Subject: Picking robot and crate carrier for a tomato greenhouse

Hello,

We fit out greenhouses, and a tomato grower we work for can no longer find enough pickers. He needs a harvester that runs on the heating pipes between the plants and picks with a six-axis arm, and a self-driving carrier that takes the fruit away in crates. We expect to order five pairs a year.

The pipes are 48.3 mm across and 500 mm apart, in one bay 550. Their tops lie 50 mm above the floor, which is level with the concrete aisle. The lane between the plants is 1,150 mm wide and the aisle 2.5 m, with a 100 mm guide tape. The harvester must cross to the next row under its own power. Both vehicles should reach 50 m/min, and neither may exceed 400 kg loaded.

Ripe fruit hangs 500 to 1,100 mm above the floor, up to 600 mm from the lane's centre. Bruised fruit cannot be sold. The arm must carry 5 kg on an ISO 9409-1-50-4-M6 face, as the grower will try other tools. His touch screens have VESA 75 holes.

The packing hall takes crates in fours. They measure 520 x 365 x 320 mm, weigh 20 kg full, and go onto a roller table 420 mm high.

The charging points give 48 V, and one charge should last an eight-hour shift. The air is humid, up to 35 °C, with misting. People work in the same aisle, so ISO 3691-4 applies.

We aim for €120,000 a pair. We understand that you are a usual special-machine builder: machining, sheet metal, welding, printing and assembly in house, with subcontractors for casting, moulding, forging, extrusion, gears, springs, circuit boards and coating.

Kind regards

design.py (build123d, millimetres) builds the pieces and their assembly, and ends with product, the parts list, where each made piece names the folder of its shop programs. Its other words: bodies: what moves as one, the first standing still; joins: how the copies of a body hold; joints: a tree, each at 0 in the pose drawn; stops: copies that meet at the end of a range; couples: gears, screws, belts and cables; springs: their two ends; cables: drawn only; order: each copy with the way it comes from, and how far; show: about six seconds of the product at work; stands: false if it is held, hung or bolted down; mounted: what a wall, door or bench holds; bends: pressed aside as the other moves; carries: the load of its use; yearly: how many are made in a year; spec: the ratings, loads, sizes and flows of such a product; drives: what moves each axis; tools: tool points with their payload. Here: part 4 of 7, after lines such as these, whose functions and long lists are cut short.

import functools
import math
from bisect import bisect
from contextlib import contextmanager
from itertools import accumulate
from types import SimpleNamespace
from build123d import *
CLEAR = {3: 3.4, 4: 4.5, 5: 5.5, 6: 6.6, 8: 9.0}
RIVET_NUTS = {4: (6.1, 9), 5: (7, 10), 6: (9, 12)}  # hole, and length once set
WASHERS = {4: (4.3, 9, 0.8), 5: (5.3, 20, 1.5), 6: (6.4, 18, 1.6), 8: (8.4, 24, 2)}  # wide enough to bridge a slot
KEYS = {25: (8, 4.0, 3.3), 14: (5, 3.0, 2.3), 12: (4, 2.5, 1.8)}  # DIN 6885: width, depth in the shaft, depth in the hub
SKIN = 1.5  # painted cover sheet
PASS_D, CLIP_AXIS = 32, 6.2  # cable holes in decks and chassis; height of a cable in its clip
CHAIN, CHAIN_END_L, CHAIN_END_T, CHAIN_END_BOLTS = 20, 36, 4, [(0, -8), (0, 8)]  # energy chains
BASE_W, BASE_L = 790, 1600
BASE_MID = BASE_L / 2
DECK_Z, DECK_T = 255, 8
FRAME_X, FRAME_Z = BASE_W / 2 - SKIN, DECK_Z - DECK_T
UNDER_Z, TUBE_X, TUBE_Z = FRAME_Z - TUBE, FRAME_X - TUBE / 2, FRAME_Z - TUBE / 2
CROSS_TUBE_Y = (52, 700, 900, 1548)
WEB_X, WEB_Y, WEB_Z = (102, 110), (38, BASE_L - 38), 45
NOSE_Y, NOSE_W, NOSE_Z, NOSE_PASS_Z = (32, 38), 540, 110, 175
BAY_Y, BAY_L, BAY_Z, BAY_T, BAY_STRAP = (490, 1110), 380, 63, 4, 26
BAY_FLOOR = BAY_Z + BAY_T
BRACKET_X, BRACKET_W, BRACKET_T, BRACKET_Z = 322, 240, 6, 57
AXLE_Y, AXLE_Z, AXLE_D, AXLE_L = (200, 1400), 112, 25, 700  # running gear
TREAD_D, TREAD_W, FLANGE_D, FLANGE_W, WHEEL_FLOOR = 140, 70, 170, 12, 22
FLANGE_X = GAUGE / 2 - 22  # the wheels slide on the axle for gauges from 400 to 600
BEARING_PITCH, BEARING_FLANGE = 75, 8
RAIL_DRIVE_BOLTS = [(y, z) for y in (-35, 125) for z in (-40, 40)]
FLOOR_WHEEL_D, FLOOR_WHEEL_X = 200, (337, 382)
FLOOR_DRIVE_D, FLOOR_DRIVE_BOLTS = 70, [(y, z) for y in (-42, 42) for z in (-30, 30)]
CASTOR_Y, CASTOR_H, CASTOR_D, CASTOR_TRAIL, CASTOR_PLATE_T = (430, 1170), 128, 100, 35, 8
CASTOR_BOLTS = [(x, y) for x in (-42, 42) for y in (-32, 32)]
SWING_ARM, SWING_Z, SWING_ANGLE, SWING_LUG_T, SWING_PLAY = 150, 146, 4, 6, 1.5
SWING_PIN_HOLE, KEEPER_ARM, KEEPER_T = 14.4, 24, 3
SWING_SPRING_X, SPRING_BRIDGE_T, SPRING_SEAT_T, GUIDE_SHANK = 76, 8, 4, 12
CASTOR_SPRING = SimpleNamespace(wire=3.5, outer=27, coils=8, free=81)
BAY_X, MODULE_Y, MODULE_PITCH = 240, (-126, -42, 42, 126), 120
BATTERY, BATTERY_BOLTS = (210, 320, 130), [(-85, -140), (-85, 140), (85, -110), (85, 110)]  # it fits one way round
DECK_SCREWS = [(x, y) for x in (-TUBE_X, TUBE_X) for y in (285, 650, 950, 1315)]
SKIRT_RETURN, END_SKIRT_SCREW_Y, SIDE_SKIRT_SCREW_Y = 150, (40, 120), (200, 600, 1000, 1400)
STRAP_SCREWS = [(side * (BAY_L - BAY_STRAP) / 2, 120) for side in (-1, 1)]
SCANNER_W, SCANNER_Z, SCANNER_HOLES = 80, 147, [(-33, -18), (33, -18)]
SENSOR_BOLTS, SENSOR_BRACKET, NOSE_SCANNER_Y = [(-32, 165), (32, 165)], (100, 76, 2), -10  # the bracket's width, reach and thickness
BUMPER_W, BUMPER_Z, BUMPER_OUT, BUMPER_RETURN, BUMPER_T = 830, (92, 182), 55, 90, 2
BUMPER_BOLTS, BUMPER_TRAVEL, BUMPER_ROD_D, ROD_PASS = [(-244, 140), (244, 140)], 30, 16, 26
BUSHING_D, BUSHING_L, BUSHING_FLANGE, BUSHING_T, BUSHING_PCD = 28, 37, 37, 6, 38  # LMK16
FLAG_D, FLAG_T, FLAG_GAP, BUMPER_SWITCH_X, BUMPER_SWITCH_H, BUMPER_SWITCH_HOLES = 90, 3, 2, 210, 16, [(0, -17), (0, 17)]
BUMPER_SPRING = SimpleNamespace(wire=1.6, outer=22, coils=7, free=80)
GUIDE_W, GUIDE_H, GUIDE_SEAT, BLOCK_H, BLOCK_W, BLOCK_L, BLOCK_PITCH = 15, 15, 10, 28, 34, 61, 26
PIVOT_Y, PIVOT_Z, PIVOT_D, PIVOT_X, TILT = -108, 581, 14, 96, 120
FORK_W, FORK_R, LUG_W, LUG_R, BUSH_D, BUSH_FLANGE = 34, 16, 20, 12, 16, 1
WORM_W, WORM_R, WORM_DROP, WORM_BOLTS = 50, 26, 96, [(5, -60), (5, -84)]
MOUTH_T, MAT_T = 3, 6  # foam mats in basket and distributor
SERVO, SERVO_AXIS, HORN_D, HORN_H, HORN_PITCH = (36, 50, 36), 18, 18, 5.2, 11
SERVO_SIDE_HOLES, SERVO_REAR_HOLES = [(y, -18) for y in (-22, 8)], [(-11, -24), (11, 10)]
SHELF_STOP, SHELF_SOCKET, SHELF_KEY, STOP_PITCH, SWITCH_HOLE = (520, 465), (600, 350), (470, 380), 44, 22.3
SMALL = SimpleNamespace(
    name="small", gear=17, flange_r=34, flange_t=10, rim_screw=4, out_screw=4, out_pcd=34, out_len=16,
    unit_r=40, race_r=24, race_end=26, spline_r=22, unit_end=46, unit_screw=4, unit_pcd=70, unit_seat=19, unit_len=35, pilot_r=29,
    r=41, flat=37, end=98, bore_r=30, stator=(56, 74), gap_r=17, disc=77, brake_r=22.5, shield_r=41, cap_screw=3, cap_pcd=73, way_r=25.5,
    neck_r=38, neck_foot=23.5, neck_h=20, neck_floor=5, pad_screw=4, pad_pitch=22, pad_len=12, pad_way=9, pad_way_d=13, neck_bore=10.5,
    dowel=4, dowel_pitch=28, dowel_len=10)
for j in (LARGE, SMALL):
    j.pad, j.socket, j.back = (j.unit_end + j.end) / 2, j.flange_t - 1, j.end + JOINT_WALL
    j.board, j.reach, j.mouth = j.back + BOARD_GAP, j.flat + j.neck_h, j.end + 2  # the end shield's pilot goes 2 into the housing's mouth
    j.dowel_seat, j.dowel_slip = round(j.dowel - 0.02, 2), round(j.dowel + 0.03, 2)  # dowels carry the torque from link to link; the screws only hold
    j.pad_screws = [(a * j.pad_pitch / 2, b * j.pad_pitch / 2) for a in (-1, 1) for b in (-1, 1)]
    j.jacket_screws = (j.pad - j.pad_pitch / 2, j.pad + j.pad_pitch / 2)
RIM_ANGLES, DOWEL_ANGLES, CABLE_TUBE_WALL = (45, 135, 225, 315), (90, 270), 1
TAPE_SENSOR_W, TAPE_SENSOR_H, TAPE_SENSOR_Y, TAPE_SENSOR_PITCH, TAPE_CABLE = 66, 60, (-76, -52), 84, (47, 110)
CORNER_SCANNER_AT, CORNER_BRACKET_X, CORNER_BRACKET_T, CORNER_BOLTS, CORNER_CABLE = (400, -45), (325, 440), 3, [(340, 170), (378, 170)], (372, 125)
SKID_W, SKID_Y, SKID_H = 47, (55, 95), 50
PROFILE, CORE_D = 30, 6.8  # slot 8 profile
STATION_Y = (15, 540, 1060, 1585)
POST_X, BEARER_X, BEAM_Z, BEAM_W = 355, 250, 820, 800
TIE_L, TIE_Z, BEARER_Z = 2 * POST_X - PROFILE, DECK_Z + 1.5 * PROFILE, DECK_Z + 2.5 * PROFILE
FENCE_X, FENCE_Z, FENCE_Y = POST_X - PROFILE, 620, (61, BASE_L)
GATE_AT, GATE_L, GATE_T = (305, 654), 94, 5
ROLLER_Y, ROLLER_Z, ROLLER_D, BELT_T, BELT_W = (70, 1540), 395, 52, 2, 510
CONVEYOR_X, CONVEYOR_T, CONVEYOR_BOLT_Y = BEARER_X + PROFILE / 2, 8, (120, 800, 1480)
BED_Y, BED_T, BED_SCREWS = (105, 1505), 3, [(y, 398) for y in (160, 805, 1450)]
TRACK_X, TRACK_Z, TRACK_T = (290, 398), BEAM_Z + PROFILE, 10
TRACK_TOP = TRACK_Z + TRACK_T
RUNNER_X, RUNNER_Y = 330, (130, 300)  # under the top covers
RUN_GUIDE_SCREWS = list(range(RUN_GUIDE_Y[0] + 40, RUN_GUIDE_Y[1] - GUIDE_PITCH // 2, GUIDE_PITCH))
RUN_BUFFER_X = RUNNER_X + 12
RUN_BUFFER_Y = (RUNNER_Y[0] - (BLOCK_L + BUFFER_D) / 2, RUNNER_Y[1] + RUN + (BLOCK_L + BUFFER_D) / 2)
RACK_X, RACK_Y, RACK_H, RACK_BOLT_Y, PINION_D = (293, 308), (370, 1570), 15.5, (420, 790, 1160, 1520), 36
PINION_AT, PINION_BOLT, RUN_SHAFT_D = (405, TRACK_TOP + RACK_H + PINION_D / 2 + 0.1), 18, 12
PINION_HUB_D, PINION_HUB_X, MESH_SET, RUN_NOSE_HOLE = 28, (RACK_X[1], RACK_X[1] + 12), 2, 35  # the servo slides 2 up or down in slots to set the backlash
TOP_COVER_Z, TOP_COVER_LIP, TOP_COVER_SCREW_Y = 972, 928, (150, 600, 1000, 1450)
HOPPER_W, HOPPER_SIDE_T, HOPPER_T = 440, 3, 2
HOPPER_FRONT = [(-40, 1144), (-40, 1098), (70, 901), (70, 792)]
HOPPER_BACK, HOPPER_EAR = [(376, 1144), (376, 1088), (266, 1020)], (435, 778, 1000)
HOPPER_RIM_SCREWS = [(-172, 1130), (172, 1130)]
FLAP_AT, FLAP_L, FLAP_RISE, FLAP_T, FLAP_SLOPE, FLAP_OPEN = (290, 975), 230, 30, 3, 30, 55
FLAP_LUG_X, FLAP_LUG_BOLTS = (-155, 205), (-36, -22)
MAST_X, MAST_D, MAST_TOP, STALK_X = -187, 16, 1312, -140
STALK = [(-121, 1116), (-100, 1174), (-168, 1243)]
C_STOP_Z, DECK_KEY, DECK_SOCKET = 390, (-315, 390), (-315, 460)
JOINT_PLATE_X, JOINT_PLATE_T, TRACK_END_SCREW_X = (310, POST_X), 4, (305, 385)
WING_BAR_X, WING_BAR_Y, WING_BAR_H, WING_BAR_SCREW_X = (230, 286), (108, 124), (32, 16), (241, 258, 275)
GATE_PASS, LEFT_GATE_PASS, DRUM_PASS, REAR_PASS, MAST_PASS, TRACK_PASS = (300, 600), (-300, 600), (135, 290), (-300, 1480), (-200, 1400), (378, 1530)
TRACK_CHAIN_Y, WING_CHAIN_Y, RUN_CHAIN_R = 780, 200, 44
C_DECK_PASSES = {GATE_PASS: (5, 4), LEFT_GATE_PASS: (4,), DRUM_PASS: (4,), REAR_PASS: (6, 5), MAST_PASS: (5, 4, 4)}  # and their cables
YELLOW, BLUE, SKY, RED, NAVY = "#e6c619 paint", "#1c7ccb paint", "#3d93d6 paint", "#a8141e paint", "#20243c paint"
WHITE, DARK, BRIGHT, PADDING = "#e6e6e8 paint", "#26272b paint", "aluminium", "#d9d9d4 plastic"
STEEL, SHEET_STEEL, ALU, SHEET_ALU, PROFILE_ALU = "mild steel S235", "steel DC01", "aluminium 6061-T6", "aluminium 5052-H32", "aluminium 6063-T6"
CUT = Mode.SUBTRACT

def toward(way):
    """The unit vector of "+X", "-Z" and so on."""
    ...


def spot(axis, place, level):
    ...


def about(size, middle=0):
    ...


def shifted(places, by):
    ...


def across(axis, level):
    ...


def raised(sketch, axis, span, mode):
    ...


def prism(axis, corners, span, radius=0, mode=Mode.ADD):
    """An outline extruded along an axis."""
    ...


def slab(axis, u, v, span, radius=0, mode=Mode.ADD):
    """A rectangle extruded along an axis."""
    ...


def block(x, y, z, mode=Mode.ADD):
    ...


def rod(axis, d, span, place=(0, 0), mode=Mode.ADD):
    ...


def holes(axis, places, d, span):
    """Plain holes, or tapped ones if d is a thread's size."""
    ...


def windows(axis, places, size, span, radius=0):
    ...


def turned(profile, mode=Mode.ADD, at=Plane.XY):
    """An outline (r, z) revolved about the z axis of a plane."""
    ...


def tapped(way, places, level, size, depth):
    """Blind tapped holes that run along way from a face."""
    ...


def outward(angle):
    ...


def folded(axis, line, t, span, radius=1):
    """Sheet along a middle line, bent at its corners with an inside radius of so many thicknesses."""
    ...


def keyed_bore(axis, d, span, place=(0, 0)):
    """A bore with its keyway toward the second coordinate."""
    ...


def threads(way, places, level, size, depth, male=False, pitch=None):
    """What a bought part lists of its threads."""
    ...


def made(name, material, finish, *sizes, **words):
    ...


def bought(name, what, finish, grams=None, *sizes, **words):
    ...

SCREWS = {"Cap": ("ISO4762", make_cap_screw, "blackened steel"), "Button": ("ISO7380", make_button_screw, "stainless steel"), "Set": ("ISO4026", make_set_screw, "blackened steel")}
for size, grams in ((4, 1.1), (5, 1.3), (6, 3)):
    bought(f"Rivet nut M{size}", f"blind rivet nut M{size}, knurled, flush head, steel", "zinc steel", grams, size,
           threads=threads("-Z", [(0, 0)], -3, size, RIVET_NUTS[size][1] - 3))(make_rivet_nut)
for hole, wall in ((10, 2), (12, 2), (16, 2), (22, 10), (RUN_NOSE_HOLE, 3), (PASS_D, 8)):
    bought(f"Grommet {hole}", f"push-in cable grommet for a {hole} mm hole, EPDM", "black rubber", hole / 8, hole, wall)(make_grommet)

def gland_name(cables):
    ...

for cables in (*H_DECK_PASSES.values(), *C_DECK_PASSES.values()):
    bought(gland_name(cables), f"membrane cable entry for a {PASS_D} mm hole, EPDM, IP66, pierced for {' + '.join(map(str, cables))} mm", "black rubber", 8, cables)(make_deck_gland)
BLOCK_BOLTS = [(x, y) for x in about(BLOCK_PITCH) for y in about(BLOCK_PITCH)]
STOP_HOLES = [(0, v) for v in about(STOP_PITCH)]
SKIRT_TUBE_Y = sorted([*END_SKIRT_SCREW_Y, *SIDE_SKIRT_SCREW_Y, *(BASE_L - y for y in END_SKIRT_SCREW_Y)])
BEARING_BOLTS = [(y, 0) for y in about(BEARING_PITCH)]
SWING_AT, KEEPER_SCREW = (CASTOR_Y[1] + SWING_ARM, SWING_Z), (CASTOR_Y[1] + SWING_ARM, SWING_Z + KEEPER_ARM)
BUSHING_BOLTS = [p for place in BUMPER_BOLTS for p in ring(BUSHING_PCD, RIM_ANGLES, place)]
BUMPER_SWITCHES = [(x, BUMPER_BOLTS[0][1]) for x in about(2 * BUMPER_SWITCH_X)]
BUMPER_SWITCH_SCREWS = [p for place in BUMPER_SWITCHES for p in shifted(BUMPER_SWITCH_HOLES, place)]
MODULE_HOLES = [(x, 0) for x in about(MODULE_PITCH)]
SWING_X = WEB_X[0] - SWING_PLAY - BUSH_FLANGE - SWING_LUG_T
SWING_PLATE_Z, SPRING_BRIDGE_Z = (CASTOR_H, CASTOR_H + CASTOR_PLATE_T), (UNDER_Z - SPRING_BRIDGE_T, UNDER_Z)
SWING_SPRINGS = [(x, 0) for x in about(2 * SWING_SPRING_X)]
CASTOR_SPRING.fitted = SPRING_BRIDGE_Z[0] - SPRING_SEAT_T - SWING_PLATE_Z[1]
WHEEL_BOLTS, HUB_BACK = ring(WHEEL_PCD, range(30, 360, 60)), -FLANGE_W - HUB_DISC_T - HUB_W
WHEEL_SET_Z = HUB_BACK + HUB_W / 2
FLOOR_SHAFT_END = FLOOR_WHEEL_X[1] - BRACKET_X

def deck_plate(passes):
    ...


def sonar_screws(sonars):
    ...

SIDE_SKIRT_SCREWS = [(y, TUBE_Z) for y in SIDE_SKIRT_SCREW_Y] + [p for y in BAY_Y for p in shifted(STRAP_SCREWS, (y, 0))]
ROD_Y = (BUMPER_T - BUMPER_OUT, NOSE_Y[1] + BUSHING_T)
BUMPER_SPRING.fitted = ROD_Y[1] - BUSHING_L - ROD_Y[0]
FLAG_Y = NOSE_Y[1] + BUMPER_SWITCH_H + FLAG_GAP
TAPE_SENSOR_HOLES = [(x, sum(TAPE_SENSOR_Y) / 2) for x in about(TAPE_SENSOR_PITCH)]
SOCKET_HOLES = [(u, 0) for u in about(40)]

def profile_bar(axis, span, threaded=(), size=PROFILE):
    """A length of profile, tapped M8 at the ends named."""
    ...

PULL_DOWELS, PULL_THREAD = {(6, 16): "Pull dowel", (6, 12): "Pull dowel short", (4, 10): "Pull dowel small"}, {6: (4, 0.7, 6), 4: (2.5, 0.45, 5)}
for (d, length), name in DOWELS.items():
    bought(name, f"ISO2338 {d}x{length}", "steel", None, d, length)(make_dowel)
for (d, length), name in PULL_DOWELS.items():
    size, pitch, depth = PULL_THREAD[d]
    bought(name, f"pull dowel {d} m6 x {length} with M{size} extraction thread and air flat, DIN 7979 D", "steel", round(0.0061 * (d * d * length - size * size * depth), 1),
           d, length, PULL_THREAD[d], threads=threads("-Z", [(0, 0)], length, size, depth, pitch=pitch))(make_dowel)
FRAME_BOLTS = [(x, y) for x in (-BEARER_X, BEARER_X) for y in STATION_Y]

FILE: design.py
@made("Carrier deck", ALU, BRIGHT)
def make_carrier_deck():
    with BuildPart() as deck:
        deck_plate(C_DECK_PASSES)
        holes("Z", FRAME_BOLTS, 8, (FRAME_Z, DECK_Z))
        holes("Z", [DECK_KEY], SWITCH_HOLE, (FRAME_Z, DECK_Z))
        holes("Z", [DECK_SOCKET], 16, (FRAME_Z, DECK_Z))
        holes("Z", shifted(SOCKET_HOLES, DECK_SOCKET), CLEAR[4], (FRAME_Z, DECK_Z))
    return deck.part


@made("Right scanner bracket", SHEET_STEEL, DARK, -1)
@made("Left scanner bracket", SHEET_STEEL, DARK, 1)
def make_scanner_bracket(side):
    """On the rear skirt, as seen from behind."""
    t, reach = CORNER_BRACKET_T, CORNER_SCANNER_AT[1] - SCANNER_W / 2
    shelf = SCANNER_Z + t / 2
    with BuildPart() as bracket:
        folded("X", [(-t / 2, CORNER_BOLTS[0][1] + 12), (-t / 2, shelf), (reach, shelf)], t, CORNER_BRACKET_X)
        holes("Y", CORNER_BOLTS, CLEAR[6], (-t, 0))
        holes("Z", shifted(SCANNER_HOLES, CORNER_SCANNER_AT), CLEAR[5], about(t, shelf))
        if side < 0:
            mirror(about=Plane.YZ, mode=Mode.REPLACE)
    return bracket.part


@made("Joint plate", ALU, BRIGHT)
def make_joint_plate():
    """Stiffens the corner of a front post and its tie."""
    inner, outer = JOINT_PLATE_X
    with BuildPart() as plate:
        slab("Y", about(outer - inner + PROFILE - 2), about(PROFILE - 2), (-JOINT_PLATE_T, 0), 3)
        holes("Y", [(x, 0) for x in about(outer - inner)], CLEAR[8], (-JOINT_PLATE_T, 0))
    return plate.part


@bought("End cap", "end cap for 30 x 30 profile, with centre pin", "#c9cacc plastic", 3)
def make_end_cap():
    with BuildPart() as cap:
        slab("Y", about(PROFILE), about(PROFILE), (-3, 0), 2)
        rod("Y", CORE_D + 0.06, (0, 8))
        holes("Y", [(0, 0)], 4.5, (-3, 2))
    return cap.part


@made("Sleeper", PROFILE_ALU, BRIGHT, BASE_W, ())
@made("Tie", PROFILE_ALU, BRIGHT, TIE_L, (0, 1))
def make_cross_member(length, threaded):
    with BuildPart() as member:
        profile_bar("X", about(length), threaded)
        holes("Z", [(x, 0) for x in about(2 * BEARER_X)], CLEAR[8], about(PROFILE))
    return member.part


POST_Z = (DECK_Z + PROFILE, BEAM_Z)


@made("Post", PROFILE_ALU, BRIGHT, True, False)
@made("Front post", PROFILE_ALU, BRIGHT, False, False)
@made("Stop post", PROFILE_ALU, BRIGHT, True, True)
def make_post(fence, stop):
    with BuildPart() as post:
        profile_bar("Z", POST_Z, [1])
        holes("X", [(0, TIE_Z)] + [(0, FENCE_Z)] * fence, CLEAR[8], about(PROFILE))
        if stop:
            holes("X", shifted(STOP_HOLES, (0, C_STOP_Z)), CLEAR[5], about(PROFILE))
    return post.part


@made("Front beam", PROFILE_ALU, BRIGHT, ())
@made("Rear beam", PROFILE_ALU, BRIGHT, (MAST_X, STALK_X))
def make_end_beam(masts):
    with BuildPart() as beam:
        profile_bar("X", about(BEAM_W))
        holes("Z", [(x, 0) for x in (-POST_X, POST_X, *masts)], CLEAR[8], about(PROFILE))
        if masts:
            holes("Y", [(x, 0) for x in about(STOP_PITCH)], CLEAR[5], about(PROFILE))
    return beam.part


@made("Side beam", PROFILE_ALU, BRIGHT)
def make_side_beam():
    with BuildPart() as beam:
        profile_bar("Y", (PROFILE, BASE_L - PROFILE))
        holes("Z", [(0, y) for y in STATION_Y[1:-1]], CLEAR[8], about(PROFILE))
    return beam.part


@made("Bearer", PROFILE_ALU, BRIGHT)
def make_bearer():
    with BuildPart() as bearer:
        profile_bar("Y", (0, BASE_L))
        holes("Z", [(0, y) for y in STATION_Y], CLEAR[8], about(PROFILE))
        holes("X", [(y, 0) for y in CONVEYOR_BOLT_Y], CLEAR[8], about(PROFILE))
    return bearer.part


@made("Fence", PROFILE_ALU, BRIGHT)
def make_fence():
    with BuildPart() as fence:
        profile_bar("Y", FENCE_Y, [0])
    return fence.part


GATE_SERVO_Y = FENCE_Y[0] - GATE_T - SERVO[2]


def gate_servo_bolts(side):
    """The servo lies with its long end outward."""
    return [(GATE_AT[0] - y, GATE_AT[1] + side * x) for x, y in SERVO_REAR_HOLES]


@made("Gate plate", ALU, WHITE)
def make_gate_plate():
    t = about(GATE_T)
    with BuildPart() as plate:
        slab("Y", (GATE_AT[0] - 21, FENCE_X + 14), (FENCE_Z - 15, GATE_AT[1] + 19), t, 3)
        holes("Y", [(FENCE_X, FENCE_Z)], CLEAR[8], t)
        holes("Y", gate_servo_bolts(1) + gate_servo_bolts(-1), CLEAR[3], t)
    return plate.part


TAPE_SENSOR = "optical tape guidance sensor 24 V with CAN"
TAPE_WINDOW = about(TAPE_SENSOR_W - 10), (SCANNER_Z - TAPE_SENSOR_H + 5, SCANNER_Z - 7)


@bought("Tape sensor", TAPE_SENSOR, "#d9d9d4 plastic", 220, threads=threads("-Z", TAPE_SENSOR_HOLES, SCANNER_Z, 4, 7))
def make_tape_sensor():
    front, ears = TAPE_SENSOR_Y[0], (SCANNER_Z - 7, SCANNER_Z)
    with BuildPart() as sensor:
        slab("Y", about(TAPE_SENSOR_W), (SCANNER_Z - TAPE_SENSOR_H, SCANNER_Z), TAPE_SENSOR_Y, 3)
        slab("Z", about(TAPE_SENSOR_PITCH + 12), TAPE_SENSOR_Y, ears, 3)
        slab("Y", *TAPE_WINDOW, (front, front + 3), 2, CUT)
        holes("Z", TAPE_SENSOR_HOLES, 4, ears)
    return sensor.part


@bought("Tape sensor window", TAPE_SENSOR, "#c9b83a plastic", 9)
def make_tape_sensor_window():
    with BuildPart() as window:
        slab("Y", *TAPE_WINDOW, (TAPE_SENSOR_Y[0] + 0.5, TAPE_SENSOR_Y[0] + 3), 2)
    return window.part


# ---------------------------------------------------------------- carrier: conveyor
BED_TOP = ROLLER_Z + ROLLER_D / 2
BELT_TOP = BED_TOP + BELT_T


@made("Conveyor side", ALU, BRIGHT)
def make_conveyor_side():
    t = about(CONVEYOR_T)
    with BuildPart() as side:
        slab("X", (ROLLER_Y[0] - 24, ROLLER_Y[1] + 30), (BEARER_Z - PROFILE / 2 + 1, BED_TOP - 3), t, 8)
        holes("X", [(y, BEARER_Z) for y in CONVEYOR_BOLT_Y], 8, t)
        holes("X", BED_SCREWS, CLEAR[5], t)
        holes("X", [(ROLLER_Y[0], ROLLER_Z)], CLEAR[8], t)
        windows("X", [(ROLLER_Y[1], ROLLER_Z)], (24, CLEAR[8]), t, 4.4)  # tensions the belt
    return side.part


@made("Conveyor bed", SHEET_ALU, BRIGHT)
def make_conveyor_bed():
    x, z = CONVEYOR_X - BED_T / 2, BED_TOP - 0.2 - BED_T / 2
    with BuildPart() as bed:
        folded("Y", [(-x, z - 34), (-x, z), (x, z), (x, z - 34)], BED_T, BED_Y, 1.5)
        holes("X", BED_SCREWS, RIVET_NUTS[5][0], about(2 * CONVEYOR_X))
    return bed.part


SKID_BOLT = (sum(SKID_Y) / 2, BEARER_Z)


@made("Belt skid", "PA6", "black plastic")
def make_belt_skid():
    """On a bearer's inner face; it keeps the belt's edge up under the drum."""
    low = BEARER_Z - PROFILE / 2
    with BuildPart() as skid:
        block(about(SKID_W), SKID_Y, (low, low + SKID_H))
        holes("X", [SKID_BOLT], CLEAR[8], about(SKID_W))
    return skid.part


DRUM, IDLER = "drum motor 24 V 50 W, 52 x 520, 8 N m, with bus driver", "conveyor roller 52 x 520 on ball bearings"
ROLLER_THREADS = threads("-X", [(0, 0)], CONVEYOR_X, 8, 16) + threads("+X", [(0, 0)], -CONVEYOR_X, 8, 16)


@bought("Drum motor shaft", DRUM, "steel", 1100, threads=ROLLER_THREADS)
@bought("Idler shaft", IDLER, "steel", 950, threads=ROLLER_THREADS)
def make_roller_shaft():
    with BuildPart() as shaft:
        rod("X", 17, about(2 * CONVEYOR_X))
        for x in about(BELT_W - 20):
            rod("X", 30, about(8, x))
        holes("X", [(0, 0)], 8, (CONVEYOR_X - 16, CONVEYOR_X))
        holes("X", [(0, 0)], 8, (-CONVEYOR_X, 16 - CONVEYOR_X))
    return shaft.part


@bought("Drum motor shell", DRUM, "zinc steel", 1400)
@bought("Idler shell", IDLER, "zinc steel", 1200)
def make_roller_shell():
    with BuildPart() as shell:
        rod("X", ROLLER_D, about(BELT_W + 10))
        holes("X", [(0, 0)], 17.1, about(2 * CONVEYOR_X))
        holes("X", [(0, 0)], ROLLER_D - 4, about(BELT_W - 11.8))
    return shell.part


@bought("Conveyor belt", "laced conveyor belt 510 x 2, white food-grade NBR rubber", "#e9e6d6 plastic", 3800, material="rubber NBR")
def make_conveyor_belt():
    with BuildPart() as belt:
        with BuildSketch(across("X", -BELT_W / 2)) as loop:
            with Locations((sum(ROLLER_Y) / 2, ROLLER_Z)):
                SlotCenterToCenter(ROLLER_Y[1] - ROLLER_Y[0], ROLLER_D + 2 * BELT_T)
                SlotCenterToCenter(ROLLER_Y[1] - ROLLER_Y[0], ROLLER_D, mode=CUT)
        raised(loop.sketch, "X", about(BELT_W), Mode.ADD)
    return belt.part


# ---------------------------------------------------------------- carrier: distributor
RACK_BOLTS = [(sum(RACK_X) / 2, y) for y in RACK_BOLT_Y]
TOP_COVER_SCREWS = [(y, TRACK_Z + TRACK_T / 2) for y in TOP_COVER_SCREW_Y]


@made("Track plate", ALU, BRIGHT)
def make_track_plate():
    t = about(TRACK_T)
    with BuildPart() as plate:
        slab("Z", TRACK_X, (2, BASE_L - 2), t, 2)
        holes("Z", [(POST_X, y) for y in STATION_Y], CLEAR[8], t)
        holes("Z", [(RUNNER_X, y) for y in RUN_GUIDE_SCREWS] + shifted(CHAIN_END_BOLTS, (TRACK_PASS[0], TRACK_CHAIN_Y)), 4, t)
        holes("Z", [(RUN_BUFFER_X, y) for y in RUN_BUFFER_Y], 6, t)
        holes("Z", RACK_BOLTS, CLEAR[5], t)
        holes("Z", [TRACK_PASS], 22, t)
        tapped("-X", [(y, 0) for y in TOP_COVER_SCREW_Y], TRACK_X[1], 4, 9)
        tapped("+Y", [(x, 0) for x in TRACK_END_SCREW_X], 2, 4, 9)
    return plate.part


TRACK_MID = sum(TRACK_END_SCREW_X) / 2
TRACK_END_SCREWS = [(x - TRACK_MID, TRACK_Z + TRACK_T / 2) for x in TRACK_END_SCREW_X]


@made("Track end", ALU, BRIGHT)
def make_track_end():
    """Closes the gap under a top cover's front."""
    with BuildPart() as end:
        slab("Y", about(TRACK_X[1] - TRACK_X[0] + 2), (TRACK_Z, TRACK_Z + 22), (0, 2), 2)
        holes("Y", TRACK_END_SCREWS, CLEAR[4], (0, 2))
    return end.part


RACK_SET = "rack and pinion set, module 1.5, 24 teeth, with hub and keyed bore 12, rack 15 x 17 x 1200"


@bought("Rack", RACK_SET, "blackened steel", 2150, threads=threads("+Z", RACK_BOLTS, TRACK_TOP, 5, 9))
def make_rack():
    with BuildPart() as rack:
        block(RACK_X, RACK_Y, (TRACK_TOP, TRACK_TOP + RACK_H))
        holes("Z", RACK_BOLTS, 5, (TRACK_TOP, TRACK_TOP + 9))
    return rack.part


PINION_SET_SCREW = [(sum(PINION_HUB_X) / 2, 0)]


@bought("Pinion", RACK_SET, "blackened steel", 150, threads=threads("-Y", PINION_SET_SCREW, PINION_HUB_D / 2, 5, PINION_HUB_D / 2 - RUN_SHAFT_D / 2))
def make_pinion():
    with BuildPart() as pinion:
        rod("X", PINION_D, RACK_X)
        rod("X", PINION_HUB_D, PINION_HUB_X)
        keyed_bore("X", RUN_SHAFT_D, (RACK_X[0], PINION_HUB_X[1]))
        holes("Y", PINION_SET_SCREW, 5, (0, PINION_HUB_D / 2))
    return pinion.part


RUN_DRIVE = "geared servo 48 V 100 W, 10:1, with extended output bearing, brake and encoder"
HOPPER_X = (HOPPER_W / 2 - HOPPER_SIDE_T, HOPPER_W / 2)
RUN_DRIVE_BOLTS = [(y, z) for y in about(2 * PINION_BOLT) for z in about(2 * PINION_BOLT)]


@bought("Run servo", RUN_DRIVE, BRIGHT, 1250, threads=threads("-X", RUN_DRIVE_BOLTS, HOPPER_X[0], 4, 10))
def make_run_servo():
    face = HOPPER_X[0]
    with BuildPart() as case:
        slab("X", about(46), about(46), (face - 150, face), 4)
        rod("X", 30, (face, TRACK_X[0] - 3))
        holes("X", [(0, 0)], 12.1, (face + 30, TRACK_X[0]))
        holes("X", [(0, 0)], 20.2, about(8.2, face + 50))
        holes("X", RUN_DRIVE_BOLTS, 4, (face - 10, face))
    return case.part


@bought("Run servo shaft", RUN_DRIVE, "steel", 65)
def make_run_servo_shaft():
    with BuildPart() as shaft:
        rod("X", RUN_SHAFT_D, (HOPPER_X[0] + 30.1, PINION_HUB_X[1]))
        block((RACK_X[0] + 1, PINION_HUB_X[1] - 1), about(KEYS[RUN_SHAFT_D][0]), (0, RUN_SHAFT_D / 2 + 1.5))  # its key
        rod("X", 20, about(8, HOPPER_X[0] + 50))
    return shaft.part


FLAP_DRIVE_BOLTS = [(FLAP_AT[0] - z, FLAP_AT[1] - y) for y, z in WORM_BOLTS]


@made("Hopper side", SHEET_ALU, SKY)
def make_hopper_side():
    t = about(HOPPER_SIDE_T)
    rear, low, high = HOPPER_EAR
    back, top = HOPPER_BACK[0]
    front = [(y - 2, z) for y, z in HOPPER_FRONT[:-1]] + [(HOPPER_FRONT[-1][0] - 2, low)]
    with BuildPart() as side:
        prism("X", [*front, (rear, low), (rear, high), (back + 2, high), (back + 2, top)], t, 3)
        holes("X", [FLAP_AT], BUSH_D, t)
        holes("X", FLAP_DRIVE_BOLTS, CLEAR[5], t)
        holes("X", [PINION_AT], RUN_NOSE_HOLE, t)
        windows("X", shifted(RUN_DRIVE_BOLTS, PINION_AT), (CLEAR[4], CLEAR[4] + 2 * MESH_SET), t, 2)
    return side.part


@made("Hopper front", SHEET_ALU, SKY)
def make_hopper_front():
    with BuildPart() as front:
        folded("X", HOPPER_FRONT, HOPPER_T, about(2 * HOPPER_X[0]))
        holes("Y", HOPPER_RIM_SCREWS, CLEAR[4], about(HOPPER_T, HOPPER_FRONT[0][0]))
    return front.part


@made("Hopper back", SHEET_ALU, SKY)
def make_hopper_back():
    with BuildPart() as back:
        folded("X", HOPPER_BACK, HOPPER_T, about(2 * HOPPER_X[0]))
    return back.part


@made("Hopper rim bar", ALU, SKY)
def make_hopper_rim_bar():
    inside = HOPPER_FRONT[0][0] + HOPPER_T / 2
    with BuildPart() as bar:
        slab("Y", about(420), about(24, HOPPER_RIM_SCREWS[0][1]), (inside, inside + 6), 3)
        holes("Y", HOPPER_RIM_SCREWS, 4, (inside, inside + 6))
    return bar.part


WING_T, WING_Z = 4, TRACK_TOP + BLOCK_H
WING_MID = sum(RUNNER_Y) / 2
WING_BOLTS = [p for y in RUNNER_Y for p in shifted(BLOCK_BOLTS, (RUNNER_X, y - WING_MID))]
WING_BAR_MID = sum(WING_BAR_Y) / 2
WING_BAR_SCREWS = [(x, WING_BAR_MID) for x in WING_BAR_SCREW_X]


@made("Hopper wing", SHEET_ALU, SKY)
def make_hopper_wing():
    x, z = HOPPER_X[1] + WING_T / 2, WING_Z + WING_T / 2
    with BuildPart() as wing:
        folded("Y", [(x, z + 60), (x, z), (TRACK_X[1] - 4, z)], WING_T, about(RUNNER_Y[1] - RUNNER_Y[0] + 50), 1.5)
        holes("Z", WING_BOLTS, CLEAR[4], about(WING_T, z))
        holes("Z", [(x, way * (y - WING_MID)) for x, y in WING_BAR_SCREWS for way in (1, -1)], CLEAR[5], about(WING_T, z))
    return wing.part


@made("Right wing bar", ALU, BRIGHT, WING_BAR_H[0])
@made("Left wing bar", ALU, SKY, WING_BAR_H[1])
def make_wing_bar(height):
    """Stiffens a wing's front edge from below."""
    with BuildPart() as bar:
        block(WING_BAR_X, WING_BAR_Y, (WING_Z - height, WING_Z))
        tapped("-Z", WING_BAR_SCREWS, WING_Z, 5, 10)
    return bar.part


CHAIN_ARM_Z = TRACK_TOP + 2 * RUN_CHAIN_R


@made("Chain arm", SHEET_ALU, SKY)
def make_chain_arm():
    """Stands on the left wing, and carries the moving end of the energy chain."""
    x, z = 26 - TRACK_PASS[0], CHAIN_ARM_Z - WING_T / 2
    with BuildPart() as arm:
        folded("Y", [(x, WING_Z + WING_T), (x, z), (-TRACK_PASS[0] - 13, z)], WING_T, about(CHAIN_END_L + 4, WING_CHAIN_Y), 1.5)
        holes("Z", shifted(CHAIN_END_BOLTS, (-TRACK_PASS[0], WING_CHAIN_Y)), 4, about(WING_T, z))
    return arm.part


FLAP_TOP, FLAP_LUG_Y, FLAP_LUG_CROWN = FLAP_RISE + FLAP_T, (-44, 13), 17
FLAP_SET_SCREWS = [(x, 0) for x in FLAP_LUG_X]
FLAP_BOLTS = [(x, y) for x in FLAP_LUG_X for y in FLAP_LUG_BOLTS]


@made("Flap", SHEET_ALU, SKY)
def make_flap():
    """About its shaft."""
    z = (FLAP_RISE, FLAP_TOP)
    with BuildPart() as flap:
        slab("Z", about(2 * HOPPER_X[0] - 4), (-FLAP_L, FLAP_LUG_Y[1]), z, 3)
        holes("Z", FLAP_BOLTS, CLEAR[5], z)
    return flap.part


@made("Flap mat", "foam", PADDING)
def make_flap_mat():
    with BuildPart() as mat:
        slab("Z", about(2 * HOPPER_X[0] - 8), (4 - FLAP_L, FLAP_LUG_Y[0]), (FLAP_TOP, FLAP_TOP + MAT_T), 5)
    return mat.part


@made("Flap lug", ALU, BRIGHT)
def make_flap_lug():
    """Its key lies on the side away from the flap; one set screw bears on the key, one on the shaft."""
    front, rear = FLAP_LUG_Y
    with BuildPart() as lug:
        prism("X", [(-front, -FLAP_RISE), (-front, 14 - FLAP_RISE), (rear, 14 - FLAP_RISE), (rear, FLAP_LUG_CROWN), (-rear, FLAP_LUG_CROWN), (-rear, -FLAP_RISE)], about(LUG_W), 3)
        keyed_bore("X", PIVOT_D, about(LUG_W))
        holes("Z", [(0, 0)], 6, (0, FLAP_LUG_CROWN))
        holes("Y", [(0, 0)], 6, (-rear, 0))
        holes("Z", [(0, -y) for y in FLAP_LUG_BOLTS], 5, (-FLAP_RISE, 14 - FLAP_RISE))
    return lug.part


@made("Top cover", SHEET_STEEL, YELLOW)
def make_top_cover():
    t = SKIN
    inner, outer, top = TRACK_X[0] + t / 2, TRACK_X[1] + t / 2, TOP_COVER_Z - t / 2
    front, rear = 2 + t / 2, BASE_L - 2 - t / 2
    with BuildPart() as cover:
        folded("Y", [(inner, TOP_COVER_LIP), (inner, top), (outer, top), (outer, TRACK_Z)], t, (front + 2.5 * t, rear - 2.5 * t))
        folded("X", [(front, TRACK_TOP + 0.5), (front, top), (rear, top), (rear, TRACK_TOP + 0.5)], t, (inner + 2.5 * t, outer - 2.5 * t))
        holes("X", TOP_COVER_SCREWS, CLEAR[4], about(t, outer))
    return cover.part


@made("Mast", ALU, "#4a2c34 paint")
def make_mast():
    foot = TRACK_Z + WASHERS[8][2]
    with BuildPart() as mast:
        rod("Z", MAST_D, (foot, MAST_TOP))
        tapped("+Z", [(0, 0)], foot, 8, 14)
        tapped("-Z", [(0, 0)], MAST_TOP, 6, 12)
    return mast.part


@bought("Antenna", "puck antenna 2.4 GHz with M6 stud", "#77787e plastic", 22, threads=threads("-Z", [(0, 0)], 0, 6, 10, True))
def make_antenna():
    with BuildPart() as antenna:
        turned([(0, -10), (3, -10), (3, 0), (21, 0), (21, 7), (15, 12), (0, 13)])
    return antenna.part


@bought("Camera stalk", "jointed camera arm with friction knob and docking camera, 5 V", "black plastic", 520, threads=threads("+Z", [(STALK_X, 0)], TRACK_Z, 8, 16))
def make_camera_stalk():
    path = [Vector(x, 0, z) for x, z in [(STALK_X, TRACK_Z + 30), *STALK]]
    with BuildPart() as stalk:
        rod("Z", 24, (TRACK_Z, TRACK_Z + 36), (STALK_X, 0))
        for a, b in zip(path, path[1:]):
            turned([(0, 0), (6, 0), (6, (b - a).length), (0, (b - a).length)], at=Plane(a, z_dir=b - a))
        for knuckle, d in zip(STALK, (16, 30, 18)):
            rod("Y", d, about(30), knuckle)
        x, z = STALK[-1]
        prism("Y", [(x, z - 6), (x - 4, z + 6), (x - 68, z - 16), (x - 63, z - 29)], (-46, -12))
        holes("Z", [(STALK_X, 0)], 8, (TRACK_Z, TRACK_Z + 16))
    return stalk.part


# ---------------------------------------------------------------- putting it together
PLACES, BODIES, JOINS, JOINTS, COUPLES, DRIVES, STOPS, SPRINGS, CABLES = {}, {"greenhouse": []}, [], [], [], [], [], [], []
ORDER = []
STEPS = [ORDER]
HERE = Location()


def facing(way, at=(0, 0, 0), x_dir=None):
    """A place whose z axis points along way."""
    z_dir = toward(way) if isinstance(way, str) else way
    return Plane(at, z_dir=z_dir, x_dir=toward(x_dir) if x_dir else None).location


def join(how, a, *others):
    JOINS.extend([a, b, how] for b in others)


class Site:
    """A frame on one body, in which copies are placed in their order of assembly."""

    def __init__(self, frame, body):
        self.frame, self.body = frame, body

    def at(self, place=HERE, body=None):
        return Site(self.frame * place, body or self.body)

    def point(self, *xyz):
        return [round(v, 4) for v in (self.frame * Pos(*xyz)).position]

    def way(self, way):
        way = toward(way) if isinstance(way, str) else Vector(way)
        return [round(v, 7) for v in (self.frame * Pos(way)).position - self.frame.position]

    def copy(self, piece, place=HERE):
        PLACES.setdefault(piece, []).append(self.frame * place)
        name = f"{piece}-{len(PLACES[piece])}"
        BODIES.setdefault(self.body, []).append(name)
        return name

    def step(self, names, way, travel):
        if isinstance(way, list):
            STEPS[-1].append({"put": names, "path": [self.way(move) for move in way]})
        else:
            STEPS[-1].append({"put": names, "from": self.way(way), "travel": travel} if way else {"put": names})
        return names

    def put(self, piece, way=None, travel=0, place=HERE):
        return self.step([self.copy(piece, place)], way, travel)[0]

    def put_all(self, piece, way, travel, places):
        return self.step([self.copy(piece, place) for place in places], way, travel)

    def unit(self, parts, way=None, travel=0, place=HERE):
        """The parts of a bought unit, each (piece, body)."""
        return self.step([self.at(place, body).copy(piece) for piece, body in parts], way, travel)

    def screw_piece(self, kind, size, length):
        standard, maker, finish = SCREWS[kind]
        bought(piece := f"{kind} screw M{size}x{length}", f"{standard} M{size}x{length}", finish, None, size, length)(maker)
        return piece

    def screws(self, kind, size, length, way, places, level, path=None, washers=False):
        """Their heads, or washers, bear at level and look toward way. All go in with medium thread locker, which is not drawn"""
        if washers:
            self.put_all(f"Washer M{size}", way, 5, [facing(way, spot(way, p, level)) for p in places])
            level += WASHERS[size][2] * sum(toward(way))
        return self.put_all(self.screw_piece(kind, size, length), path or way, length + (30 if kind == "Set" else 2), [facing(way, spot(way, p, level)) for p in places])

    def rivet_nuts(self, size, way, places, level, wall):
        join("crimp", wall, *self.put_all(f"Rivet nut M{size}", way, 15, [facing(way, spot(way, p, level)) for p in places]))

    def grommets(self, hole, way, places, level, wall):
        join("press", wall, *self.put_all(f"Grommet {hole}", way, 12, [facing(way, spot(way, p, level)) for p in places]))

    def glands(self, passes, deck):
        for place, cables in passes.items():
            join("press", deck, self.put(gland_name(cables), "+Z", 20, Pos(*place, DECK_Z)))

    def chain_end(self, place, path=None):
        end = self.at(place)
        end.put("Chain end", "+Z", 30)
        end.screws("Button", 4, 8, "+Z", CHAIN_END_BOLTS, CHAIN_END_T, path)

    def spring(self, copy, length, other):
        """It stands on this body at the origin, and presses on the other along z."""
        SPRINGS.append({"copy": copy, "from": [self.body, self.point(0, 0, 0)], "to": [other, self.point(0, 0, length)]})

    def rim_screws(self, j, length, r, z, socket, centre=(0, 0), aside=0):
        """Dowels and screws, radial, through a socket into its spigot; aside: they come along the axis first."""
        pin = 10 if j is SMALL else 16 if r - j.flange_r > 6 else 12
        for a in DOWEL_ANGLES:
            way = [outward(a) * (pin + 2), (0, 0, aside)] if aside else outward(a)
            join("press", socket, self.put(PULL_DOWELS[j.dowel, pin], way, pin + 2, facing(outward(a), Vector(*centre, z) + outward(a) * (r - pin))))
        for a in RIM_ANGLES:
            way = [outward(a) * (length + 2), (0, 0, aside)] if aside else outward(a)
            self.put(self.screw_piece("Button", j.rim_screw, length), way, length + 2, facing(outward(a), Vector(*centre, z) + outward(a) * r))

    @contextmanager
    def group(self, name, way, travel=0):
        """What is built on the bench, and then comes in as one."""
        STEPS.append([])
        yield
        steps = STEPS.pop()
        STEPS[-1].append({"group": name, "steps": steps})
        self.step(["@" + name], way, travel)

    def joint(self, kind, name, moves, axis, at=(0, 0, 0), span=None, **words):
        JOINTS.append({"name": name, "type": kind, "on": self.body, "moves": moves, "at": self.point(*at), "axis": self.way(axis), **({"range": list(span)} if span else {}), **words})

    def hinge(self, name, axis, at=(0, 0, 0), span=None, **words):
        """A hinge for the body of the same name."""
        self.joint("hinge", name, name, axis, at, span, **words)

    def route(self, *points):
        """Points of a cable on this body."""
        return [(self.body, self.point(*p)) for p in points]


def drive(joint, by, rated, peak, speed, brake=True):
    DRIVES.append({"joint": joint, "by": list(by), "rated": rated, "peak": peak, "speed": speed, "brake": brake})


def turn_about(x, y):
    return Pos(x, y, 0) * Rot(0, 0, 180) * Pos(-x, -y, 0)


OTHER_END = turn_about(0, BASE_MID)
ENDS = (HERE, OTHER_END)
SIDES = {1: "+X", -1: "-X"}
OPPOSITE = {"+X": "-X", "-X": "+X", "+Z": "-Z"}


def build_chassis(s):
    """Welded upside down in a jig and coated; then the rivet nuts are set."""
    with s.group(f"{s.body} chassis", "+Z", 300):
        cross = [s.put("Cross tube", None if y == CROSS_TUBE_Y[0] else "+Z", 60, Pos(0, y, TUBE_Z)) for y in CROSS_TUBE_Y[:1]]
        long = [s.at(end).put("Long tube", "+X", 60, Pos(TUBE_X, 0, TUBE_Z)) for end in ENDS]
        cross += [s.put("Cross tube", "+Z", 60, Pos(0, y, TUBE_Z)) for y in CROSS_TUBE_Y[1:]]
        webs = [s.put("Web", "-Z", 200, Pos(x, 0, 0)) for x in (WEB_X[0], -WEB_X[1])]
        for tube in cross:
            join("weld", tube, *long, *webs)
        noses, bays = [], []
        for end, web, tube, nose_tube in zip(ENDS, webs, long, (cross[0], cross[-1])):
            e = s.at(end)
            noses.append(e.put("Nose plate", "-Y", 40))
            join("weld", noses[-1], *webs, nose_tube)
            cheeks = [e.put("Wheel cheek", "-Z", 200, Pos(0, y, 0)) for y in about(BRACKET_W - BRACKET_T, BASE_MID)]
            for cheek in cheeks:
                join("weld", cheek, web)
            join("weld", e.put("Wheel plate", "-Z", 200, Pos(0, BASE_MID, 0)), *cheeks, *cross[1:3])
            bays.append(e.put_all("Bay", "-Z", 200, [Pos(0, y, 0) for y in BAY_Y]))
            for bay in bays[-1]:
                join("weld", bay, web, tube)
        join("weld", s.put("Castor plate", "-Z", 120, Pos(0, CASTOR_Y[0], CASTOR_H)), *webs)
        join("weld", s.put("Spring bridge", "+Z", 60, Pos(0, CASTOR_Y[1], 0)), *webs)
        for end, tube, nose, pair in zip(ENDS, long, noses, bays):
            e = s.at(end)
            e.rivet_nuts(6, "+Z", [p for p in DECK_SCREWS if p[0] > 0], FRAME_Z, tube)
            e.rivet_nuts(5, "+X", [(y, TUBE_Z) for y in SKIRT_TUBE_Y], FRAME_X, tube)
            for y, bay in zip(BAY_Y, pair):
                e.rivet_nuts(5, "+X", shifted(STRAP_SCREWS, (y, 0)), FRAME_X, bay)
            e.grommets(PASS_D, "-Y", [(0, NOSE_PASS_Z)], NOSE_Y[0], nose)

def build_axle(s, y, name, driven):
    """One keyed axle with its bearings and flanged wheels."""
    a = s.at(Pos(0, y, AXLE_Z))
    spin = a.at(body=name)
    if driven:
        motor = a.unit([("Rail gearmotor", None), ("Rail gearmotor output", name)], "-Z", 200, Pos(WEB_X[0], 0, 0))
        a.screws("Cap", 8, 20, "+X", RAIL_DRIVE_BOLTS, WEB_X[1])
        drive(name, motor, 23, 46, 900)
    halves = (HERE, Rot(0, 0, 180))
    for half in halves:
        a.at(half).unit([("Axle bearing housing", None), ("Axle bearing insert", name)], "+X", 40, Pos(WEB_X[1], 0, 0))
        a.at(half).screws("Button", 8, 16, "+X", BEARING_BOLTS, WEB_X[1] + BEARING_FLANGE)
    axle = spin.put("Axle", "+X", AXLE_L + 60)
    wheels = []
    for half in halves:
        h = spin.at(half)
        h.screws("Set", 5, 5, "+Y", [(WEB_X[1] + 20.5, 0)], AXLE_D / 2 + 4.98)
        h.put("Wheel key", "+X", 200, Pos(FLANGE_X - FLANGE_W, 0, 0))
        w = h.at(facing("+X", (FLANGE_X, 0, 0), "+Y"))
        with w.group(f"{name} wheel {len(wheels) + 1}", "+Z", 260):
            w.put("Wheel hub")
            wheels.append(w.put("Rail wheel", "+Z", 50))
            w.screws("Cap", 6, 45, "+Z", WHEEL_BOLTS, WHEEL_FLOOR, washers=True)
        w.screws("Set", 8, 12, "+X", [(0, WHEEL_SET_Z)], AXLE_D / 2 + 11.98)
        w.screws("Set", 8, 12, "+Y", [(0, WHEEL_SET_Z)], AXLE_D / 2 + KEYS[AXLE_D][2] + 11.7)
    a.hinge(name, "-X")
    return axle, wheels


def build_swing(s):
    """The rear castor's swing, on its pin and springs. Gives its body."""
    name, c = f"{s.body} castor swing", s.at(Pos(0, CASTOR_Y[1], 0))
    swing = c.at(body=name)
    guides = c.put_all("Spring guide", "-Z", 160, [Pos(x, y, 0) for x, y in SWING_SPRINGS])
    for x, y in SWING_SPRINGS:
        seat = c.at(facing("-Z", (x, y, SPRING_BRIDGE_Z[0] - SPRING_SEAT_T)))
        seat.spring(seat.put("Castor spring", "+Z", 160), CASTOR_SPRING.fitted, name)
    with c.group(name, "-Z", 130):
        plate = swing.put("Castor swing")
        for side, way in SIDES.items():
            lug = swing.put("Swing lug", way, 20, Pos(side * (SWING_X + SWING_LUG_T / 2), 0, 0))
            join("weld", lug, plate)
            join("press", swing.put("Bush", way, 10, facing(way, (side * (SWING_X + SWING_LUG_T), SWING_ARM, SWING_Z))), lug)
    with s.group(f"{name} pin", "+X", 240):
        s.put("Swing pin", place=Pos(0, *SWING_AT))
        s.put("Pin keeper", "+X", 10, Pos(WEB_X[1], *SWING_AT))
        s.screws("Button", 8, 16, "+X", [SWING_AT], WEB_X[1] + KEEPER_T)
    s.screws("Button", 6, 12, "+X", [KEEPER_SCREW], WEB_X[1] + KEEPER_T)
    c.screws("Cap", 8, 80, "-Z", SWING_SPRINGS, CASTOR_H, washers=True)
    s.hinge(name, "-X", (SWING_X + SWING_LUG_T / 2, *SWING_AT), (0, SWING_ANGLE))
    STOPS.extend({"joint": name, "at": at, "between": [plate, stop]} for at, stop in ((0, f"Washer M8-{len(PLACES['Washer M8'])}"), (SWING_ANGLE, guides[0])))
    return name


def build_platform(s, at_noses=None):
    """Chassis, running gear and supply. Gives the rail wheels of both axles."""
    v = s.body
    build_chassis(s)
    if at_noses:
        at_noses(s)
    swing = build_swing(s)
    wheels = [build_axle(s, y, f"{v} {end} axle", end == "rear")[1] for y, end in zip(AXLE_Y, ("front", "rear"))]
    for end, side in zip(ENDS, ("right", "left")):
        name = f"{v} {side} wheel"
        w = s.at(end * Pos(BRACKET_X, BASE_MID, FLOOR_WHEEL_D / 2))
        motor = w.unit([("Floor gearmotor", None), ("Floor gearmotor shaft", name)], "+X", 300)
        w.screws("Button", 6, 16, "+X", FLOOR_DRIVE_BOLTS, 10)
        spin = w.at(body=name)
        spin.put("Floor wheel", "+X", 70, Pos(FLOOR_WHEEL_X[0] - BRACKET_X, 0, 0))
        spin.put("Wheel washer", "+X", 20, Pos(FLOOR_SHAFT_END, 0, 0))
        spin.screws("Button", 8, 16, "+X", [(0, 0)], FLOOR_SHAFT_END + 3)
        w.hinge(name, "-X" if side == "right" else "+X")
        drive(name, motor, 34, 68, 600)
    for y, end, body in zip(CASTOR_Y, ("front", "rear"), (v, swing)):
        c, fork, wheel = s.at(Pos(0, y, 0), body), f"{v} {end} castor", f"{v} {end} castor wheel"
        c.unit([("Castor top", None), ("Castor fork", fork), ("Castor wheel", wheel)], "-Z", 150)
        c.screws("Button", 8, 12, "-Z", CASTOR_BOLTS, CASTOR_H - 4)
        c.hinge(fork, "+Z", (0, 0, CASTOR_H - 8))
        c.at(body=fork).hinge(wheel, "-X", (0, CASTOR_TRAIL, CASTOR_D / 2))
    modules = (["Motor driver"] * 4, ["Contactor", "Converter", "Safety relay", "Vehicle controller"])
    for end, pieces in zip(ENDS, modules):
        b = s.at(end * Pos(BAY_X, BAY_Y[0], BAY_FLOOR))
        b.put("Battery", "+X", 270)
        b.screws("Button", 6, 12, "-Z", BATTERY_BOLTS, -BAY_T)
        for piece, y in zip(pieces, MODULE_Y):
            m = s.at(end * Pos(BAY_X, BAY_Y[1] + y, BAY_FLOOR))
            m.put(piece, "+X", 230)
            m.screws("Button", 4, 8, "+Z", MODULE_HOLES, 4)
    return wheels


def close_platform(s, title, sonars, passes, on_deck=None, on_skirts=(None, None), nose="end"):
    """Deck and skirts."""
    with s.group(f"{s.body} deck", "+Z", 60):
        deck = s.put(f"{title} deck")
        s.glands(passes, deck)
        if on_deck:
            on_deck(s, deck)
    s.screws("Button", 6, 20, "+Z", DECK_SCREWS, DECK_Z)
    for end, name, kind, on_skirt in zip(ENDS, ("front", "rear"), (nose, "end"), on_skirts):
        e = s.at(end)
        with e.group(f"{s.body} {name} skirt", "-Y", 200):
            skirt = e.put(f"{title} {kind} skirt")
            e.put_all("Sonar", "+Y", 30, [Pos(x, SKIN, z) for x, z in sonars])
            e.screws("Button", 4, 8, "-Y", sonar_screws(sonars), 0)
            if on_skirt:
                on_skirt(e, skirt)
        for side, way in SIDES.items():
            e.screws("Button", 5, 12, way, [(y, TUBE_Z) for y in END_SKIRT_SCREW_Y], side * BASE_W / 2)
        e.put(f"{title} side skirt", "+X", 30)
        e.screws("Button", 5, 12, "+X", SIDE_SKIRT_SCREWS, BASE_W / 2)


def bumper_body(end):
    return f"{('front', 'rear')[ENDS.index(end)]} bumper"


def put_scanner(s, place, t):
    """Under a bracket that is t thick."""
    scanner = s.at(place)
    scanner.put("Safety scanner", "-Z", 20)
    scanner.screws("Button", 5, 10, "+Z", SCANNER_HOLES, SCANNER_Z + t)


# The basket has to stand out beyond the bumper to pour, so a scanner under the harvester's nose guards the floor before it
HARVESTER_SCANNER_Y = NOSE_Y[1] - NOSE_SCANNER_Y - 2 * SCANNER_HOLES[0][1]


def put_bumper_guides(s):
    """Scanner, bushings and switches from behind the nose plate, and rods from its front, before the wheels go on."""
    with s.group("nose scanner", [(0, 20, 0), (0, 0, -160)]):
        s.put("Sensor bracket", place=Pos(0, NOSE_Y[1], 0) * Rot(0, 0, 180))
        put_scanner(s, Pos(0, HARVESTER_SCANNER_Y, 0), SENSOR_BRACKET[2])
    s.screws("Cap", 6, 8, "+Y", SENSOR_BOLTS, NOSE_Y[1] + SENSOR_BRACKET[2], [(0, 100, 0), (0, 0, -180)])
    for end in ENDS:
        e, slide = s.at(end), s.at(end, bumper_body(end))
        bushings = e.put_all("Bumper bushing", "+Y", 40, [Pos(x, 0, z) for x, z in BUMPER_BOLTS])
        e.screws("Cap", 4, 8, "+Y", BUSHING_BOLTS, ROD_Y[1] - 4.1, [(0, 40, 0), (0, 0, -160)])
        e.put_all("Bumper switch", "+Y", 20, [facing("+Y", spot("Y", p, NOSE_Y[1]), "+X") for p in BUMPER_SWITCHES])
        e.screws("Button", 4, 12, "+Y", BUMPER_SWITCH_SCREWS, NOSE_Y[1] + 6, [(0, 40, 0), (0, 0, -200)])
        slide.put_all("Bumper spacer", "-Y", 110, [Pos(x, 0, z) for x, z in BUMPER_BOLTS])
        sleeves = slide.put_all("Flag spacer", "+Y", 20, [facing("+Y", spot("Y", p, ROD_Y[1])) for p in BUMPER_BOLTS])
        slide.put_all("Bumper flag", "+Y", 20, [Pos(x, 0, z) for x, z in BUMPER_BOLTS])
        slide.screws("Button", 8, 30, "+Y", BUMPER_BOLTS, FLAG_Y + FLAG_T)
        STOPS.append({"joint": slide.body, "at": 0, "between": [sleeves[0], bushings[0]]})


def put_bumpers(s):
    for k, end in enumerate(ENDS):
        e, slide = s.at(end), s.at(end, bumper_body(end))
        for place in BUMPER_BOLTS:
            seat = e.at(facing("-Y", spot("Y", place, ROD_Y[1] - BUSHING_L)))
            seat.spring(seat.put("Bumper spring", "+Z", 70), BUMPER_SPRING.fitted, slide.body)
        bumper = slide.put("Bumper", "-Y", 160)
        slide.screws("Button", 6, 12, "-Y", BUMPER_BOLTS, -BUMPER_OUT)
        e.joint("slide", slide.body, slide.body, "+Y", spot("Y", BUMPER_BOLTS[0], ROD_Y[1] - BUSHING_L / 2), (0, BUMPER_TRAVEL))
        STOPS.append({"joint": slide.body, "at": BUMPER_TRAVEL, "between": [bumper, f"Harvester end skirt-{k + 1}"]})


def put_stop_box(s, place, face, wall):
    """On the right of a wall or a post, screwed from behind it."""
    s.unit([("Stop box", None), ("Stop box button", None)], "+X", 30, facing("+X", spot("X", place, face), "+Y"))
    s.screws("Button", 5, 40 if wall == PROFILE else 10, "-X", shifted(STOP_HOLES, place), face - wall, washers=wall == PROFILE)


def put_key_switch(s, way, place, face, wall):
    s.put("Key switch", way, 50, facing(way, spot(way, place, face)))
    s.put("Fixing ring", OPPOSITE[way], 45, facing(way, spot(way, place, face - wall - 6)))


def put_charge_socket(s, way, place, face, wall, plate):
    s.grommets(16, OPPOSITE[way], [place], face - wall, plate)
    s.put("Charge socket", way, 20, facing(way, spot(way, place, face), "+Y" if way == "+X" else "+X"))
    s.screws("Cap", 4, wall + 6, OPPOSITE[way], shifted(SOCKET_HOLES, place), face - wall)


def put_servo(s, name, way, travel, kind="Servo"):
    return s.unit([(f"{kind} case", None), (f"{kind} horn", name)], way, travel)
